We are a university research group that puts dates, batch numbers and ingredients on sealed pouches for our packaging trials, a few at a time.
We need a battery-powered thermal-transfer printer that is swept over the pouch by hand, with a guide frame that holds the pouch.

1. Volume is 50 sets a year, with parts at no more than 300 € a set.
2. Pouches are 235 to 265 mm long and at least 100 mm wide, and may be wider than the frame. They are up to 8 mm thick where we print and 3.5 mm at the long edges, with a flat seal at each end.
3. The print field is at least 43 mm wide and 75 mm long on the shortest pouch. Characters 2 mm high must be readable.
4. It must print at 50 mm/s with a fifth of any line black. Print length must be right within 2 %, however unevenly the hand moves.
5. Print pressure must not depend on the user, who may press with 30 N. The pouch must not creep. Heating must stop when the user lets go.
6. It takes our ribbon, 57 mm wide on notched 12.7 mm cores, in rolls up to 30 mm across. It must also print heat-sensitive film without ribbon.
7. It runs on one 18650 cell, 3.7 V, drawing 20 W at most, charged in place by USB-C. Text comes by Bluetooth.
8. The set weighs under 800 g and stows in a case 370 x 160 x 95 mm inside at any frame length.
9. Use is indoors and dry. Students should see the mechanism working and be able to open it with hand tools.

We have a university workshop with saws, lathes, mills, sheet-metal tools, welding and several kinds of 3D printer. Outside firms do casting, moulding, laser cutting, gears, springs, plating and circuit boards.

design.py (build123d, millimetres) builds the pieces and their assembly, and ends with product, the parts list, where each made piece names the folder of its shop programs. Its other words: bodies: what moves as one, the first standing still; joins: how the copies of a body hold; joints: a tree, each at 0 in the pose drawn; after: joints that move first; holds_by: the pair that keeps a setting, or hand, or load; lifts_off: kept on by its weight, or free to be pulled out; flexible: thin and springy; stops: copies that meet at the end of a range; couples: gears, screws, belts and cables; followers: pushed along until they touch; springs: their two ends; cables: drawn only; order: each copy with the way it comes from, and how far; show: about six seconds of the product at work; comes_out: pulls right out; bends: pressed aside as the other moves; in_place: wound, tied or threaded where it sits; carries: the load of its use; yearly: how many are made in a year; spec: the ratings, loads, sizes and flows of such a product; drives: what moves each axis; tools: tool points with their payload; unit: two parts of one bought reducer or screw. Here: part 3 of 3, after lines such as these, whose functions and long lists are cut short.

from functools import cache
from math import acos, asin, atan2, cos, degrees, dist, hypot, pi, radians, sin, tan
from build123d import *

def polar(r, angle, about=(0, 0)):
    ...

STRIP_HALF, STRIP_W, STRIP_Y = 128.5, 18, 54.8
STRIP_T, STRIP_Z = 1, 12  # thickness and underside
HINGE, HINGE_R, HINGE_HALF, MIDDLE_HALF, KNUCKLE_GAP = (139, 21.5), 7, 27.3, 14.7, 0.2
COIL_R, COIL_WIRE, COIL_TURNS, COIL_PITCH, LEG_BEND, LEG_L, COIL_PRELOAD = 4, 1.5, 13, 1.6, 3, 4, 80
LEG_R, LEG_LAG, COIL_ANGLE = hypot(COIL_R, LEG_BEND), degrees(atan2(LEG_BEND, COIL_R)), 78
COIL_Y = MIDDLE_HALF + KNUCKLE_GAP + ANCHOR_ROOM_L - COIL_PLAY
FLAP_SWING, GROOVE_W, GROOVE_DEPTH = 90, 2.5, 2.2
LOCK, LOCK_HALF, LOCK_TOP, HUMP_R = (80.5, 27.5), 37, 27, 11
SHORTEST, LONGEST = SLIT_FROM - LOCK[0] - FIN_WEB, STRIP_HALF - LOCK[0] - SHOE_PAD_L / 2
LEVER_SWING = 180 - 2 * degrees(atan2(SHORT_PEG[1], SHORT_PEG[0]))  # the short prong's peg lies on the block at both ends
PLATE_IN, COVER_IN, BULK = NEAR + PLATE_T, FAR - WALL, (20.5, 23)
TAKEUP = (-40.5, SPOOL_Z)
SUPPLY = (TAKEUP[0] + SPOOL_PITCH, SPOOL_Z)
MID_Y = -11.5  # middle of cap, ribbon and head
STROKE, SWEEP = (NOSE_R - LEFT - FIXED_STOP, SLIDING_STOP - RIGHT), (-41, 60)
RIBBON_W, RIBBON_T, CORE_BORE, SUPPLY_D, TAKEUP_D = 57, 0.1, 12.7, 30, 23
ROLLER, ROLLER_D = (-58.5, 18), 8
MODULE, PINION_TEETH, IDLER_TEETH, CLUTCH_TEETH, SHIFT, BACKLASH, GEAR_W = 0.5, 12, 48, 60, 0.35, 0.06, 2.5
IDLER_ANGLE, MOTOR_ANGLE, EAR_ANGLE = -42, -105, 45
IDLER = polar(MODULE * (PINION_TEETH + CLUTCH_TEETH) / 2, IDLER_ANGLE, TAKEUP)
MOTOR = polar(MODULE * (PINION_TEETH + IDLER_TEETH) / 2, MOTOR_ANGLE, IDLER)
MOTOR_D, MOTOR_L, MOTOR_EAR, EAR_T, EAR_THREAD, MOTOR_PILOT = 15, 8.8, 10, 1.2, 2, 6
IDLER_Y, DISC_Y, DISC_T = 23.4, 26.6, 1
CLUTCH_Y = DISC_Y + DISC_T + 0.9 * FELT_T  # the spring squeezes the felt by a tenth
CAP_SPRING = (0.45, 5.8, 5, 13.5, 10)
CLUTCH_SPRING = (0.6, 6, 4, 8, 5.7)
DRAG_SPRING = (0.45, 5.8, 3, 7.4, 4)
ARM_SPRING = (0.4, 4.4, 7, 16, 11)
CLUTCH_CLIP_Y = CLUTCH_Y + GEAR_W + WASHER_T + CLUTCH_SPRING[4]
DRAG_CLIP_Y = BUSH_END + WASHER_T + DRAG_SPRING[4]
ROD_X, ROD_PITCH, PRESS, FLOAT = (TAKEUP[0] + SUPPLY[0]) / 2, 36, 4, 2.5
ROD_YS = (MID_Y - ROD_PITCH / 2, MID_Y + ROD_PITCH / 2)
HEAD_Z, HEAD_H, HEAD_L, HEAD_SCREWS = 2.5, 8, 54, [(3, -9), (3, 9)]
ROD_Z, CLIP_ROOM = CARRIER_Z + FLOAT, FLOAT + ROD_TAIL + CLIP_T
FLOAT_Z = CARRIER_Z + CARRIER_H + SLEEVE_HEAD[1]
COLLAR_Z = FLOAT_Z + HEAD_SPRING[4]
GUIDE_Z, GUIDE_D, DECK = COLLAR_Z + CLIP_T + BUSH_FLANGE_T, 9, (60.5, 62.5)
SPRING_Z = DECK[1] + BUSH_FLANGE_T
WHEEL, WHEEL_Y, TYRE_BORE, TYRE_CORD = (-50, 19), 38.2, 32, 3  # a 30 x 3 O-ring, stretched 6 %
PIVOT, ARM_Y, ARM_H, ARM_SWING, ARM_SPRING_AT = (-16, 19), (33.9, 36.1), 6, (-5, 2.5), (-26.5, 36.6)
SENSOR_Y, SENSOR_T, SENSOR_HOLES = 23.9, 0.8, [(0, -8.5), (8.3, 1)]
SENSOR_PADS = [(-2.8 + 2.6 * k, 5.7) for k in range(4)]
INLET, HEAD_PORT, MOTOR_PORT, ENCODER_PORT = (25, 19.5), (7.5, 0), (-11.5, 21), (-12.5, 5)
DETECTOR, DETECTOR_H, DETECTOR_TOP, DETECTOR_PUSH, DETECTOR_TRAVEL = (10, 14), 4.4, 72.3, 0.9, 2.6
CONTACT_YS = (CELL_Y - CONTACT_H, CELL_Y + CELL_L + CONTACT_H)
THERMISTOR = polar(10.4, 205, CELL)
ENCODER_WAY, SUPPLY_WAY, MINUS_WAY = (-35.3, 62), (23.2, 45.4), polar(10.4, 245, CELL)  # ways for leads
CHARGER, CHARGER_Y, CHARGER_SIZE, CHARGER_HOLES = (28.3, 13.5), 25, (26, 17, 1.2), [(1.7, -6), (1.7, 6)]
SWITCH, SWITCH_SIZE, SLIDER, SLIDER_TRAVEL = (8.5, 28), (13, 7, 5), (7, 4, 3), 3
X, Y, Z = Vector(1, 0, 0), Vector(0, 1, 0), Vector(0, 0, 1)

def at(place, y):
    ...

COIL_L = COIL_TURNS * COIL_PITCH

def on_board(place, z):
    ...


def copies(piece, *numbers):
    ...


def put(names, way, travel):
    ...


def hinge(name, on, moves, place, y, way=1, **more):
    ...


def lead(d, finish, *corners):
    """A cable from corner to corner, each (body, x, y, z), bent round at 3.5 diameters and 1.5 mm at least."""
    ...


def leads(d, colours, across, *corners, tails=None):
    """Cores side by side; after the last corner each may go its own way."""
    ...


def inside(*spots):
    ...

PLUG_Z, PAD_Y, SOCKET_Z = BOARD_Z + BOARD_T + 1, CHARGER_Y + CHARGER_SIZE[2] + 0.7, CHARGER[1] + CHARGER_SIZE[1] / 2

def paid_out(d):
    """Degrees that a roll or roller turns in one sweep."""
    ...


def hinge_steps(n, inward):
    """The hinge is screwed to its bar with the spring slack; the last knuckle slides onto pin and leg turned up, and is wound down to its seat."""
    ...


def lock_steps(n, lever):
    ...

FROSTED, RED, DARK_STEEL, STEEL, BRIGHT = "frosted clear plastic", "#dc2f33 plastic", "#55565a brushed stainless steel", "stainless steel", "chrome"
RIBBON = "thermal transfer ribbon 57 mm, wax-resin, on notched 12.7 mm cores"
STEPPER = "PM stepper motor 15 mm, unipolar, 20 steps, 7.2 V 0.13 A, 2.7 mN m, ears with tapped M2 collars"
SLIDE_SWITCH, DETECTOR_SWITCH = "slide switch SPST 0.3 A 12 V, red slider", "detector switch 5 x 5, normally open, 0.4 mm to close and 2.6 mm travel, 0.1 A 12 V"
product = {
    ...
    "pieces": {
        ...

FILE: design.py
        "Print head": {"bought": "near-edge thermal print head, 48 mm, 384 dots of 176 ohm, 7.2 V 14.4 W, with thermistor", "material": "aluminium", "finish": "aluminium", "grams": 15,
                       "threads": [{"male": False, "d": 2.5, "pitch": 0.45, "from": (*place, HEAD_H), "to": (*place, HEAD_H - 5)} for place in HEAD_SCREWS]},

        "Stepper": {"bought": STEPPER, "material": "steel", "finish": "zinc steel", "grams": 7,
                    "threads": [{"male": False, "d": 2, "pitch": 0.4, "from": (*polar(MOTOR_EAR, k - EAR_ANGLE), 0), "to": (*polar(MOTOR_EAR, k - EAR_ANGLE), -EAR_THREAD)} for k in (0, 180)]},
        "Stepper rotor": {"bought": STEPPER, "material": "steel", "finish": STEEL, "grams": 1.5},
        "Take-up roll": {"bought": RIBBON, "material": "PET", "finish": "#5b9bd5 plastic", "grams": 18},
        "Supply roll": {"bought": RIBBON, "material": "PET", "finish": "#5b9bd5 plastic", "grams": 36},
        "Ribbon": {"bought": RIBBON, "material": "PET", "finish": "#5b9bd5 plastic", "grams": 0.1, "flexible": True},
        "Charger": {"bought": "Li-ion charger module USB-C 5 V, switch-mode, 0.8 A, with cell protection 8 A, reversed-cell guard and thermistor input", "material": "FR4", "finish": "white plastic", "grams": 2.5},
        "Booster": {"bought": "synchronous boost converter module, 2.7 to 4.2 V in, 7.2 V 3 A out, with soft start and an enable input that cuts off the output", "material": "FR4", "finish": "black plastic", "grams": 2.5},
        "Thermistor": {"bought": "NTC thermistor 10 k, bead on leads", "material": "epoxy", "finish": "black plastic", "grams": 0.1},
        "Power switch": {"bought": SLIDE_SWITCH, "material": "PA6", "finish": STEEL, "grams": 1},
        "Power slider": {"bought": SLIDE_SWITCH, "material": "PA6", "finish": RED, "grams": 0.2},
        "Bluetooth module": {"bought": "Bluetooth LE module with processor and printed antenna, 3.3 V, 16.6 x 13.2 x 2.4", "material": "FR4", "finish": STEEL, "grams": 1},
        "Detector switch": {"bought": DETECTOR_SWITCH, "material": "PA6", "finish": "black plastic", "grams": 0.2},
        "Detector plunger": {"bought": DETECTOR_SWITCH, "material": "acetal (POM)", "finish": "white plastic", "grams": 0.03},
    },
    "bodies": {
        "frame": ["Fixed bar-1", *copies("Strip", 1, 2)],
        "left flap": ["Flap knuckle-1", "Flap-1", "Flap facing-1", "Stop pin-1", *copies("Flap screw", 1, 2)],
        "sliding end": ["Sliding bar-1", "Back pad-2", "Flap facing-4", "Spring knuckle-2", "Stop knuckle-2", "Hinge pin-2", "Spring arbor-2", "Flap spring-2",
                        *copies("Knuckle screw", 3, 4), *copies("Lock pin", *range(1, 9)), *[f"{piece}-{n}" for piece in ("Lock fin", "Lock block", "Shoe", "Shoe pad") for n in (1, 2)]],
        "right flap": ["Flap knuckle-2", "Flap-2", "Flap facing-2", "Stop pin-2", *copies("Flap screw", 3, 4)],
        "near lever": ["Near lever-1", "Lock axle-1", "Eccentric-1", "Eccentric screw-1"],
        "far lever": ["Far lever-1", "Lock axle-2", "Eccentric-2", "Eccentric screw-2"],
        "unit": ["Shell-1", "Far cover-1", "Side housing-1", "Cell door-1", "Side plate-1", "Guide plate-1", "Guide button-1", "Hood sleeve-1", "Hood screw-1",
                 *copies("Button screw", 1, 2), "Booster-1",
                 *copies("Insert", *range(1, 12)), *copies("Plate screw", 1, 2, 3), *copies("Cover screw", *range(1, 6)), *copies("Housing screw", 1, 2),
                 *copies("Skid", 1, 2), *copies("Skid screw", 1, 2, 3, 4), *copies("Skid insert", 1, 2, 3, 4), *copies("Bush", *range(1, 7)), "Felt washer-2", "Washer-2", "Idler pin-1",
                 "Stepper-1", *copies("Motor screw", 1, 2), *copies("Ribbon rod", 1, 2, 3), "Ribbon-1", *copies("Cap spring", 1, 2), "Pivot pin-1",
                 "Arm spring-1", "Controller board-1", *copies("Board screw", *range(3, 10)), "Bluetooth module-1", "Detector switch-1", "Charger-1", "Power switch-1",
                 "Thermistor-1", *copies("Cell contact", 1, 2), "Cell-1"],
        "plunger": ["Cap-1", *copies("Cap nut", 1, 2), *copies("Cap screw", 1, 2), *copies("Plunger rod", 1, 2), *copies("E-clip", 3, 4, 5, 6), *copies("Head spring", 1, 2)],
        "head": ["Head carrier-1", *copies("Carrier bush", 1, 2), "Print head-1", *copies("Head screw", 1, 2)],
        "take-up spool": ["Spindle-1", "Cheek-1", "Knob-1", "Take-up shaft-1", "Take-up roll-1", "Felt washer-1", "Clutch spring-1", "E-clip-1"],
        "clutch gear": ["Clutch gear-1", "Washer-1"],
        "idler": ["Idler pinion-1", "Idler wheel-1"],
        "rotor": ["Stepper rotor-1", "Motor pinion-1"],
        "supply spool": ["Spindle-2", "Cheek-2", "Knob-2", "Supply shaft-1", "Supply roll-1", "Drag spring-1", "E-clip-2"],
        "roller": ["Guide roller-1"],
        "encoder arm": ["Encoder arm-1", *copies("Outer ring", 1, 2), "Encoder board-1", *copies("Board screw", 1, 2)],
        "wheel": ["Encoder shaft-1", "Magnet-1", "Encoder wheel-1", "Tyre-1", *copies("Inner ring", 1, 2)],
        "detector": ["Detector plunger-1"],
        "slider": ["Power slider-1"],
    },
    # Set screws and the screws of head, motor and hinges are locked with medium threadlocker; eccentrics, hinge pins and the rods in their bushes are greased.
    "joins": [
        *[[name, "Fixed bar-1", "glue"] for name in copies("Strip insert", 1, 2, 3, 4) + ["Back pad-1", "Flap facing-3"]],
        *[[name, "Sliding bar-1", "glue"] for name in ("Back pad-2", "Flap facing-4")],
        *[[f"{a}-{n}", f"{b}-{n}", how] for n in (1, 2) for a, b, how in (
            ("Stop pin", "Flap knuckle", "glue"), ("Flap facing", "Flap", "glue"), ("Shoe pad", "Shoe", "glue"), ("Cheek", "Knob", "glue"))],
        *[[f"Lock pin-{4 * n - k}", f"Lock fin-{n}", "press"] for n in (1, 2) for k in range(4)],
        ["Near lever-1", "Lock axle-1", "glue"], ["Far lever-1", "Lock axle-2", "glue"],
        *[[name, "Shell-1", "glue"] for name in copies("Insert", *range(1, 12)) + copies("Bush", *range(1, 7)) + copies("Ribbon rod", 1, 2, 3) + ["Idler pin-1", "Thermistor-1"]],
        *[[name, "Shell-1", "glue"] for name in copies("Skid insert", 1, 2, 3, 4)], *[[name, "Head carrier-1", "press"] for name in copies("Carrier bush", 1, 2)],
        ["Pivot pin-1", "Far cover-1", "glue"],
        ["Take-up shaft-1", "Spindle-1", "press"], ["Supply shaft-1", "Spindle-2", "press"],
        ["Idler wheel-1", "Idler pinion-1", "press"], ["Motor pinion-1", "Stepper rotor-1", "press"],
        *[[f"Outer ring-{n}", "Encoder arm-1", "glue"] for n in (1, 2)], *[[f"Inner ring-{n}", "Encoder shaft-1", "glue"] for n in (1, 2)],
        ["Magnet-1", "Encoder shaft-1", "glue"], ["Encoder wheel-1", "Encoder shaft-1", "press"],
        ["Tyre-1", "Encoder wheel-1", "snap"],  # it is stretched into its groove and drives by that grip
        ["Detector switch-1", "Controller board-1", "solder"], ["Bluetooth module-1", "Controller board-1", "solder"],
    ],
    "joints": [
        # The side plate runs along the near strip and the button along the far one, with 0.4 mm of play; the package bears the skids.
        {"name": "stroke", "type": "slide", "on": "frame", "moves": "unit", "at": (ROD_X, 0, STRIP_Z), "axis": X, "range": STROKE, "lifts_off": True},
        # The head floats back as it meets the package, during the press and not before it
        {"name": "press", "type": "slide", "on": "unit", "moves": "plunger", "at": (ROD_X, MID_Y, GUIDE_Z), "axis": -Z, "range": (0, PRESS),
         "after": {"float": PRESS - HEAD_Z + RIBBON_T}},
        {"name": "float", "type": "slide", "on": "plunger", "moves": "head", "at": (ROD_X, MID_Y, ROD_Z), "axis": Z, "range": (0, FLOAT)},
        {"name": "detector", "type": "slide", "on": "unit", "moves": "detector", "at": on_board(DETECTOR, DETECTOR_TOP), "axis": -Z, "range": (0, DETECTOR_TRAVEL)},
        {"name": "power", "type": "slide", "on": "unit", "moves": "slider", "at": at(SWITCH, COVER_IN), "axis": X, "range": (0, SLIDER_TRAVEL),
         "holds_by": ["Power slider-1", "Power switch-1"]},
        hinge("take-up", "unit", "clutch gear", TAKEUP, CLUTCH_Y),
        hinge("clutch slip", "clutch gear", "take-up spool", TAKEUP, CLUTCH_Y, holds_by=["Felt washer-1", "Clutch gear-1"]),
        hinge("idler", "unit", "idler", IDLER, IDLER_Y),
        hinge("rotor", "unit", "rotor", MOTOR, BULK[0]),
        hinge("supply", "unit", "supply spool", SUPPLY, MID_Y, holds_by=["Felt washer-2", "Spindle-2"]),
        hinge("roller", "unit", "roller", ROLLER, MID_Y),
        hinge("encoder arm", "unit", "encoder arm", PIVOT, ARM_Y[1], range=ARM_SWING, lifted=True),
        hinge("wheel", "encoder arm", "wheel", WHEEL, WHEEL_Y),
        {"name": "length", "type": "slide", "on": "frame", "moves": "sliding end", "at": (LOCK[0], 0, STRIP_Z), "axis": X, "range": (SHORTEST, LONGEST),
         "comes_out": True, "after": {"near lock": LEVER_SWING, "far lock": LEVER_SWING}, "holds_by": ["Shoe pad-1", "Strip-1"]},
        hinge("near lock", "sliding end", "near lever", LOCK, -STRIP_Y, -1, range=(0, LEVER_SWING), holds_by=["Eccentric-1", "Shoe-1"]),
        hinge("far lock", "sliding end", "far lever", LOCK, STRIP_Y, -1, range=(0, LEVER_SWING), holds_by=["Eccentric-2", "Shoe-2"]),
        hinge("left flap", "frame", "left flap", (-HINGE[0], HINGE[1]), 0, -1, range=(0, FLAP_SWING)),
        hinge("right flap", "sliding end", "right flap", HINGE, 0, range=(0, FLAP_SWING)),
    ],
    "stops": [
        {"joint": "stroke", "at": STROKE[0], "between": ["Side plate-1", "Fixed bar-1"]},
        {"joint": "stroke", "at": STROKE[1], "between": ["Shell-1", "Sliding bar-1"]},
        {"joint": "press", "at": 0, "between": ["E-clip-5", "Bush-3"]}, {"joint": "press", "at": PRESS, "between": ["Cap-1", "Bush-5"]},
        {"joint": "float", "at": 0, "between": ["Head carrier-1", "E-clip-3"]}, {"joint": "float", "at": FLOAT, "between": ["Print head-1", "Plunger rod-1"]},
        *[{"joint": "detector", "at": end, "between": ["Detector plunger-1", "Detector switch-1"]} for end in (0, DETECTOR_TRAVEL)],
        *[{"joint": "power", "at": end, "between": ["Power slider-1", "Power switch-1"]} for end in (0, SLIDER_TRAVEL)],
        *[{"joint": "encoder arm", "at": end, "between": ["Encoder arm-1", "Far cover-1"]} for end in ARM_SWING],
        {"joint": "length", "at": SHORTEST, "between": ["Lock fin-1", "Strip-1"]},
        *[{"joint": f"{side} lock", "at": end, "between": [f"{side.title()} lever-1", f"Lock block-{n}"]} for n, side in ((1, "near"), (2, "far")) for end in (0, LEVER_SWING)],
        {"joint": "left flap", "at": 0, "between": ["Flap facing-1", "Flap facing-3"]},
        {"joint": "right flap", "at": 0, "between": ["Flap facing-2", "Flap facing-4"]},
        *[{"joint": f"{end} flap", "at": FLAP_SWING, "between": [f"Stop pin-{n}", f"Stop knuckle-{n}"]} for n, end in ((1, "left"), (2, "right"))],
    ],
    "couples": [
        {"follows": "idler", "drive": "take-up", "ratio": -CLUTCH_TEETH / PINION_TEETH, "between": ["Idler pinion-1", "Clutch gear-1"]},
        {"follows": "rotor", "drive": "idler", "ratio": -IDLER_TEETH / PINION_TEETH, "between": ["Motor pinion-1", "Idler wheel-1"]},
    ],
    "followers": [{"joint": "detector", "between": ["Detector plunger-1", "Cap-1"], "toward": -1}],
    "bends": [["Ribbon-1", "Print head-1"]],
    "springs": [
        *[{"copy": f"Cap spring-{n}", "from": ["unit", (ROD_X, y, SPRING_Z)], "to": ["plunger", (ROD_X, y, SPRING_Z + CAP_SPRING[4])]} for n, y in enumerate(ROD_YS, 1)],
        *[{"copy": f"Head spring-{n}", "from": ["plunger", (ROD_X, y, COLLAR_Z)], "to": ["head", (ROD_X, y, FLOAT_Z)]} for n, y in enumerate(ROD_YS, 1)],
        {"copy": "Clutch spring-1", "from": ["take-up spool", at(TAKEUP, CLUTCH_CLIP_Y)], "to": ["clutch gear", at(TAKEUP, CLUTCH_CLIP_Y - CLUTCH_SPRING[4])]},
        {"copy": "Drag spring-1", "from": ["supply spool", at(SUPPLY, DRAG_CLIP_Y)], "to": ["unit", at(SUPPLY, DRAG_CLIP_Y - DRAG_SPRING[4])]},
        {"copy": "Arm spring-1", "from": ["unit", (*ARM_SPRING_AT, WHEEL[1] + ARM_H / 2 + ARM_SPRING[4])], "to": ["encoder arm", (*ARM_SPRING_AT, WHEEL[1] + ARM_H / 2)]},
        *[{"copy": f"Flap spring-{n}",
           "from": [fixed, Vector(at(polar(LEG_R, COIL_ANGLE + LEG_LAG, HINGE), COIL_Y + LEG_L)).rotate(Axis.Z, turn)],
           "to": [moving, Vector(at(polar(LEG_R, COIL_ANGLE - LEG_LAG, HINGE), COIL_Y - 2 * LEG_BEND - COIL_L - LEG_L)).rotate(Axis.Z, turn)]}
          for n, fixed, moving, turn in ((1, "frame", "left flap", 180), (2, "sliding end", "right flap", 0))],
    ],
    # 1.4 mN m at 870 steps a second and 2.7 holding, through 20:1 at 80 %; the felt clutch slips at about 12 mN m, and the supply drags with 6.
    # The coils are on only while the wheel turns, and for 0.3 s after the head lifts to wind in the slack; under 400 steps a second
    # only one is on at a time; so motor and bulkhead stay at about 50 C or less at a stroke every ten seconds, however slow.
    "drives": [{"joint": "take-up", "by": ["Stepper-1", "Stepper rotor-1"], "rated": 0.022, "peak": 0.043, "speed": 780, "brake": False}],
    "tools": [{"on": "Print head-1", "at": (ROD_X, MID_Y, HEAD_Z), "payload_kg": 0}],
    # Charge: USB-C 5 V into the charger, which loses 0.3 W, reads the cell's thermistor and guards against short circuit, deep discharge and a reversed cell.
    # VBAT: the 18650 cell, 3.7 V, 6.1 A at most: contacts, keyed plug, the charger's 8 A protection, booster. The slide switch only enables the booster.
    # RAIL: the booster's 7.2 V, 2.5 A of its 3, by two cores to J1 and the controller's 3 A fuse.
    # VHEAD: RAIL through a P-channel transistor, on only while the cap holds the detector switch shut; letting go stops the head.
    # 3V3: stepped down from RAIL, 0.35 A, for the Bluetooth module, the head's logic and the encoder.
    # Print head: VHEAD, 2 A, by the 20-way flat cable at J2, with data, latch and its thermistor. It fires 48 black dots at a time for 0.85 ms, 0.25 mJ a dot:
    # Stepper: RAIL and four low-side transistors, 0.13 A a coil, one or two at a time, by five cores from the plug at J3.
    # Encoder: AS5047D on 3V3, channels A and B to the module, by four cores from the plug at J4.
    # Each lead is bonded down beside its solder joint, and the supply pair along the tower's wall.
    "cables": [
        lead(0.3, "#c9852b plastic", ("head", -7.8, MID_Y, 12.5), ("head", -7.8, MID_Y, 26),
             *inside((ROD_X, MID_Y, 23.5), (ROD_X, MID_Y, PLUG_Z), on_board((HEAD_PORT[0] - 2, 0), PLUG_Z))),
        *leads(0.6, ("blue", "yellow", "white", "orange", "red"), X,
               *inside(on_board(MOTOR_PORT, PLUG_Z), (ROD_X + MOTOR_PORT[0], 17.3, PLUG_Z), (ROD_X, 17.3, PLUG_Z), (ROD_X, 17.3, 29), (-21.5, 16.3, 23), (-21.5, 16.3, 17))),
        *leads(0.6, ("yellow", "blue", "black", "red"), -X,
               *inside(on_board(ENCODER_PORT, PLUG_Z), (ROD_X + ENCODER_PORT[0], -1, PLUG_Z), (-37, 4, PLUG_Z), (-37, 14.5, PLUG_Z), at(ENCODER_WAY, 18.7), at(ENCODER_WAY, 26.3),
                       (-49, 26.3, 62), (-61, 26.3, 50), (-61, 26.3, 36), (-57, 26.3, 31)),
               tails=[[("encoder arm", WHEEL[0] + x, 26.3, 31), ("encoder arm", WHEEL[0] + x, SENSOR_Y + SENSOR_T + 0.3, WHEEL[1] + z)] for x, z in SENSOR_PADS]),
        lead(1.3, "red plastic", *inside((26.5, CONTACT_YS[1] - 1, 41.7), (19.5, CONTACT_YS[1] - 1, 41.7), (23.6, PAD_Y, 29), (23.6, PAD_Y, SOCKET_Z))),
        lead(1.3, "black plastic", *inside((25.3, CONTACT_YS[0] + 1.2, 32.3), (24.8, CONTACT_YS[0] + 1.2, 26.5), at(MINUS_WAY, -34),
                                           at(MINUS_WAY, PAD_Y + 0.6), (25.6, PAD_Y, SOCKET_Z))),
        *[lead(1.3, f"{colour} plastic", *inside((17, PAD_Y, z), (11.5, PAD_Y, z))) for colour, z in (("black", 10.2), ("red", 12))],
        *leads(1.3, ("black", "red"), Y,
               *inside(on_board(INLET, PLUG_Z), (21, MID_Y + INLET[1], PLUG_Z), (21.3, 12.5, SUPPLY_WAY[1]), (23.5, 29.6, SUPPLY_WAY[1]), (20.5, 29.6, 20.3), (14.2, 29.6, 20.3)),
               tails=[inside((11, PAD_Y, 19.5)), inside((11, PAD_Y, 21.2))]),
        *[lead(0.6, "grey plastic", *inside((SWITCH[0] + x, CHARGER_Y - 0.4, SWITCH[1]), (SWITCH[0] + x - 1, CHARGER_Y - 0.4, 21.5))) for x in (-3, 3)],
        *leads(0.6, ("white", "white"), X, *inside(at(THERMISTOR, BULK[1] + 0.5), at(THERMISTOR, PAD_Y - 1), (18.6, PAD_Y, 26), (18.6, PAD_Y, SOCKET_Z))),
    ],
    "order": [
        {"put": ["Fixed bar-1"]}, put(copies("Strip insert", 1, 2, 3, 4), Z, 8), *hinge_steps(1, X),
        put(copies("Strip", 1, 2), Z, 10), put(copies("Strip screw", 1, 2, 3, 4), Z, 10),
        {"group": "sliding end", "steps": [{"put": ["Sliding bar-1"]}, *hinge_steps(2, -X), *lock_steps(1, "Near lever-1"), *lock_steps(2, "Far lever-1")]},
        put(["@sliding end"], X, 90),
        {"group": "unit", "steps": [
            {"put": ["Shell-1"]},
            put(copies("Insert", 1, 2, 3), -Y, 10), put(copies("Insert", *range(4, 10)), Y, 15), put(copies("Insert", 10, 11), X, 10),
            put(copies("Skid insert", 1, 2, 3, 4), -Z, 8),
            put(copies("Bush", 1, 2), -Y, 75), put(["Idler pin-1", "Thermistor-1"], Y, 15),
            put(["Stepper-1", "Stepper rotor-1"], -Y, 75), put(copies("Motor screw", 1, 2), Y, 15),
            {"group": "controller", "steps": [{"put": ["Controller board-1"]}, put(["Bluetooth module-1"], Z, 5), put(["Detector switch-1", "Detector plunger-1"], Z, 5)]},
            {"put": ["@controller"], "path": [Z * 0.5, Y * -70]}, put(copies("Board screw", 3, 4, 5), Z, 20),
            {"group": "idler", "steps": [{"put": ["Idler pinion-1"]}, put(["Idler wheel-1"], -Y, 6)]},
            put(["Motor pinion-1"], Y, 12), put(["@idler"], Y, 12),
            put(["Take-up shaft-1"], Y, 26), put(["Spindle-1"], -Y, 68), put(["Felt washer-1"], Y, 15), put(["Clutch gear-1"], Y, 14),
            put(["Washer-1"], Y, 10), put(["Clutch spring-1"], Y, 10), put(["E-clip-1"], X, 8),
            {"group": "supply", "steps": [{"put": ["Spindle-2"]}, put(["Supply shaft-1"], Y, 12), put(["Felt washer-2"], Y, 10)]},
            put(["@supply"], -Y, 76), put(["Washer-2"], Y, 10), put(["Drag spring-1"], Y, 10), {"put": ["E-clip-2"], "path": [X * -7, Y * 10]},
            # Contacts, modules and switch come with their leads soldered on; all are plugged while the gear room and the tower are open
            put(copies("Cell contact", 1, 2), X, 20), put(["Charger-1", "Booster-1"], Y, 10), put(copies("Board screw", 6, 7, 8, 9), Y, 14),
            put(["Power switch-1", "Power slider-1"], Y, 10),
            # The encoder's lead is passed through the cover and laid to J4 before the cover goes on
            put(["Far cover-1"], Y, 16), put(copies("Cover screw", 1, 2, 3), Y, 10), put(["Pivot pin-1"], Y, 10),
            {"group": "encoder", "steps": [
                {"put": ["Encoder arm-1"]}, put(["Outer ring-1", "Inner ring-1"], -Y, 10), put(["Outer ring-2", "Inner ring-2"], Y, 10),
                put(["Encoder shaft-1"], -Y, 18), put(["Magnet-1"], -Y, 6),
                {"group": "wheel", "steps": [{"put": ["Encoder wheel-1"]}, put(["Tyre-1"], Y, 6)]}, put(["@wheel"], Y, 6),
                put(["Encoder board-1"], -Y, 5), put(copies("Board screw", 1, 2), -Y, 8)]},
            put(["@encoder"], Y, 20), put(["Arm spring-1"], Y, 8),
            {"group": "housing", "steps": [{"put": ["Side housing-1"]}, put(["Hood sleeve-1"], -Y, 18)]}, put(["@housing"], Y, 20),
            {"group": "guide", "steps": [{"put": ["Guide plate-1"]}, put(["Guide button-1"], Y, 5), put(copies("Button screw", 1, 2), Y, 8)]}, put(["@guide"], Y, 6),
            put([*copies("Housing screw", 1, 2), "Hood screw-1"], Y, 22),
            # The plunger's four bushes ride in on the greased rods, which keep them in line while the epoxy sets
            {"group": "head", "steps": [
                {"put": ["Head carrier-1"]}, put(copies("Carrier bush", 1, 2), Z, 8),
                *[step for n in (1, 2) for step in ({"group": f"rod {n}", "steps": [{"put": [f"Plunger rod-{n}"]}, put([f"E-clip-{n + 2}"], X, 8)]}, put([f"@rod {n}"], -Z, 72))],
                put(copies("Head spring", 1, 2), Z, 54), put(copies("E-clip", 5, 6), X, 8), put(copies("Bush", 3, 4), Z, 44),
                put(["Print head-1"], -Z, 10), put(copies("Head screw", 1, 2), Z, 16)]},
            put(["@head"], -Z, 82), put(copies("Bush", 5, 6), Z, 24), put(copies("Cap spring", 1, 2), Z, 20),
            {"group": "cap", "steps": [{"put": ["Cap-1"]}, put(copies("Cap nut", 1, 2), -Z, 14)]},
            put(["@cap"], Z, 15), put(["Cap screw-1"], -Y, 14), put(["Cap screw-2"], Y, 14),
            # The side plate is put on over the wet rods, and holds them while the epoxy sets
            put(copies("Ribbon rod", 1, 2, 3), -Y, 77), put(["Guide roller-1"], -Y, 66), put(["Take-up roll-1", "Supply roll-1"], -Y, 66),
            {"put": ["Ribbon-1"], "in_place": "threaded"},
            {"group": "plate", "steps": [{"put": ["Side plate-1"]}, put(copies("Knob", 1, 2), -Y, 14), put(copies("Cheek", 1, 2), Y, 10)]},
            put(["@plate"], -Y, 16), put(copies("Plate screw", 1, 2, 3), -Y, 10),
            put(["Cell-1"], X, 22), put(["Cell door-1"], X, 5), put(copies("Cover screw", 4, 5), X, 8),
            put(copies("Skid", 1, 2), -Z, 5), put(copies("Skid screw", 1, 2, 3, 4), -Z, 8)]},
        put(["@unit"], Z, 40),
    ],
    "show": [
        {"move": {"left flap": FLAP_SWING, "right flap": FLAP_SWING, "near lock": LEVER_SWING, "far lock": LEVER_SWING}, "seconds": 1},
        {"move": {"length": -25}, "seconds": 0.5},
        {"move": {"length": 0, "left flap": 0, "right flap": 0}, "seconds": 0.7},
        {"move": {"near lock": 0, "far lock": 0, "stroke": SWEEP[0], "wheel": degrees(SWEEP[0] / WHEEL[1]), "power": SLIDER_TRAVEL}, "seconds": 0.8},
        {"move": {"press": PRESS, "float": PRESS - HEAD_Z + RIBBON_T}, "seconds": 0.4},
        {"move": {"stroke": SWEEP[1], "wheel": degrees(SWEEP[1] / WHEEL[1]), "take-up": 1.15 * paid_out(TAKEUP_D), "clutch slip": -0.15 * paid_out(TAKEUP_D),
                  "supply": paid_out(SUPPLY_D), "roller": paid_out(ROLLER_D)}, "seconds": 2.4, "steady": True},
        {"move": {"press": 0, "float": 0, "take-up": 1.15 * paid_out(TAKEUP_D) + 30, "clutch slip": -0.15 * paid_out(TAKEUP_D) - 24}, "seconds": 0.5},
    ],
    "carries": [{"on": ["Cap-1"], "newtons": 30}],
    "spec": {"size": [292, 143, None], "grams": 630, "volts": 3.7, "watts": 20},
}
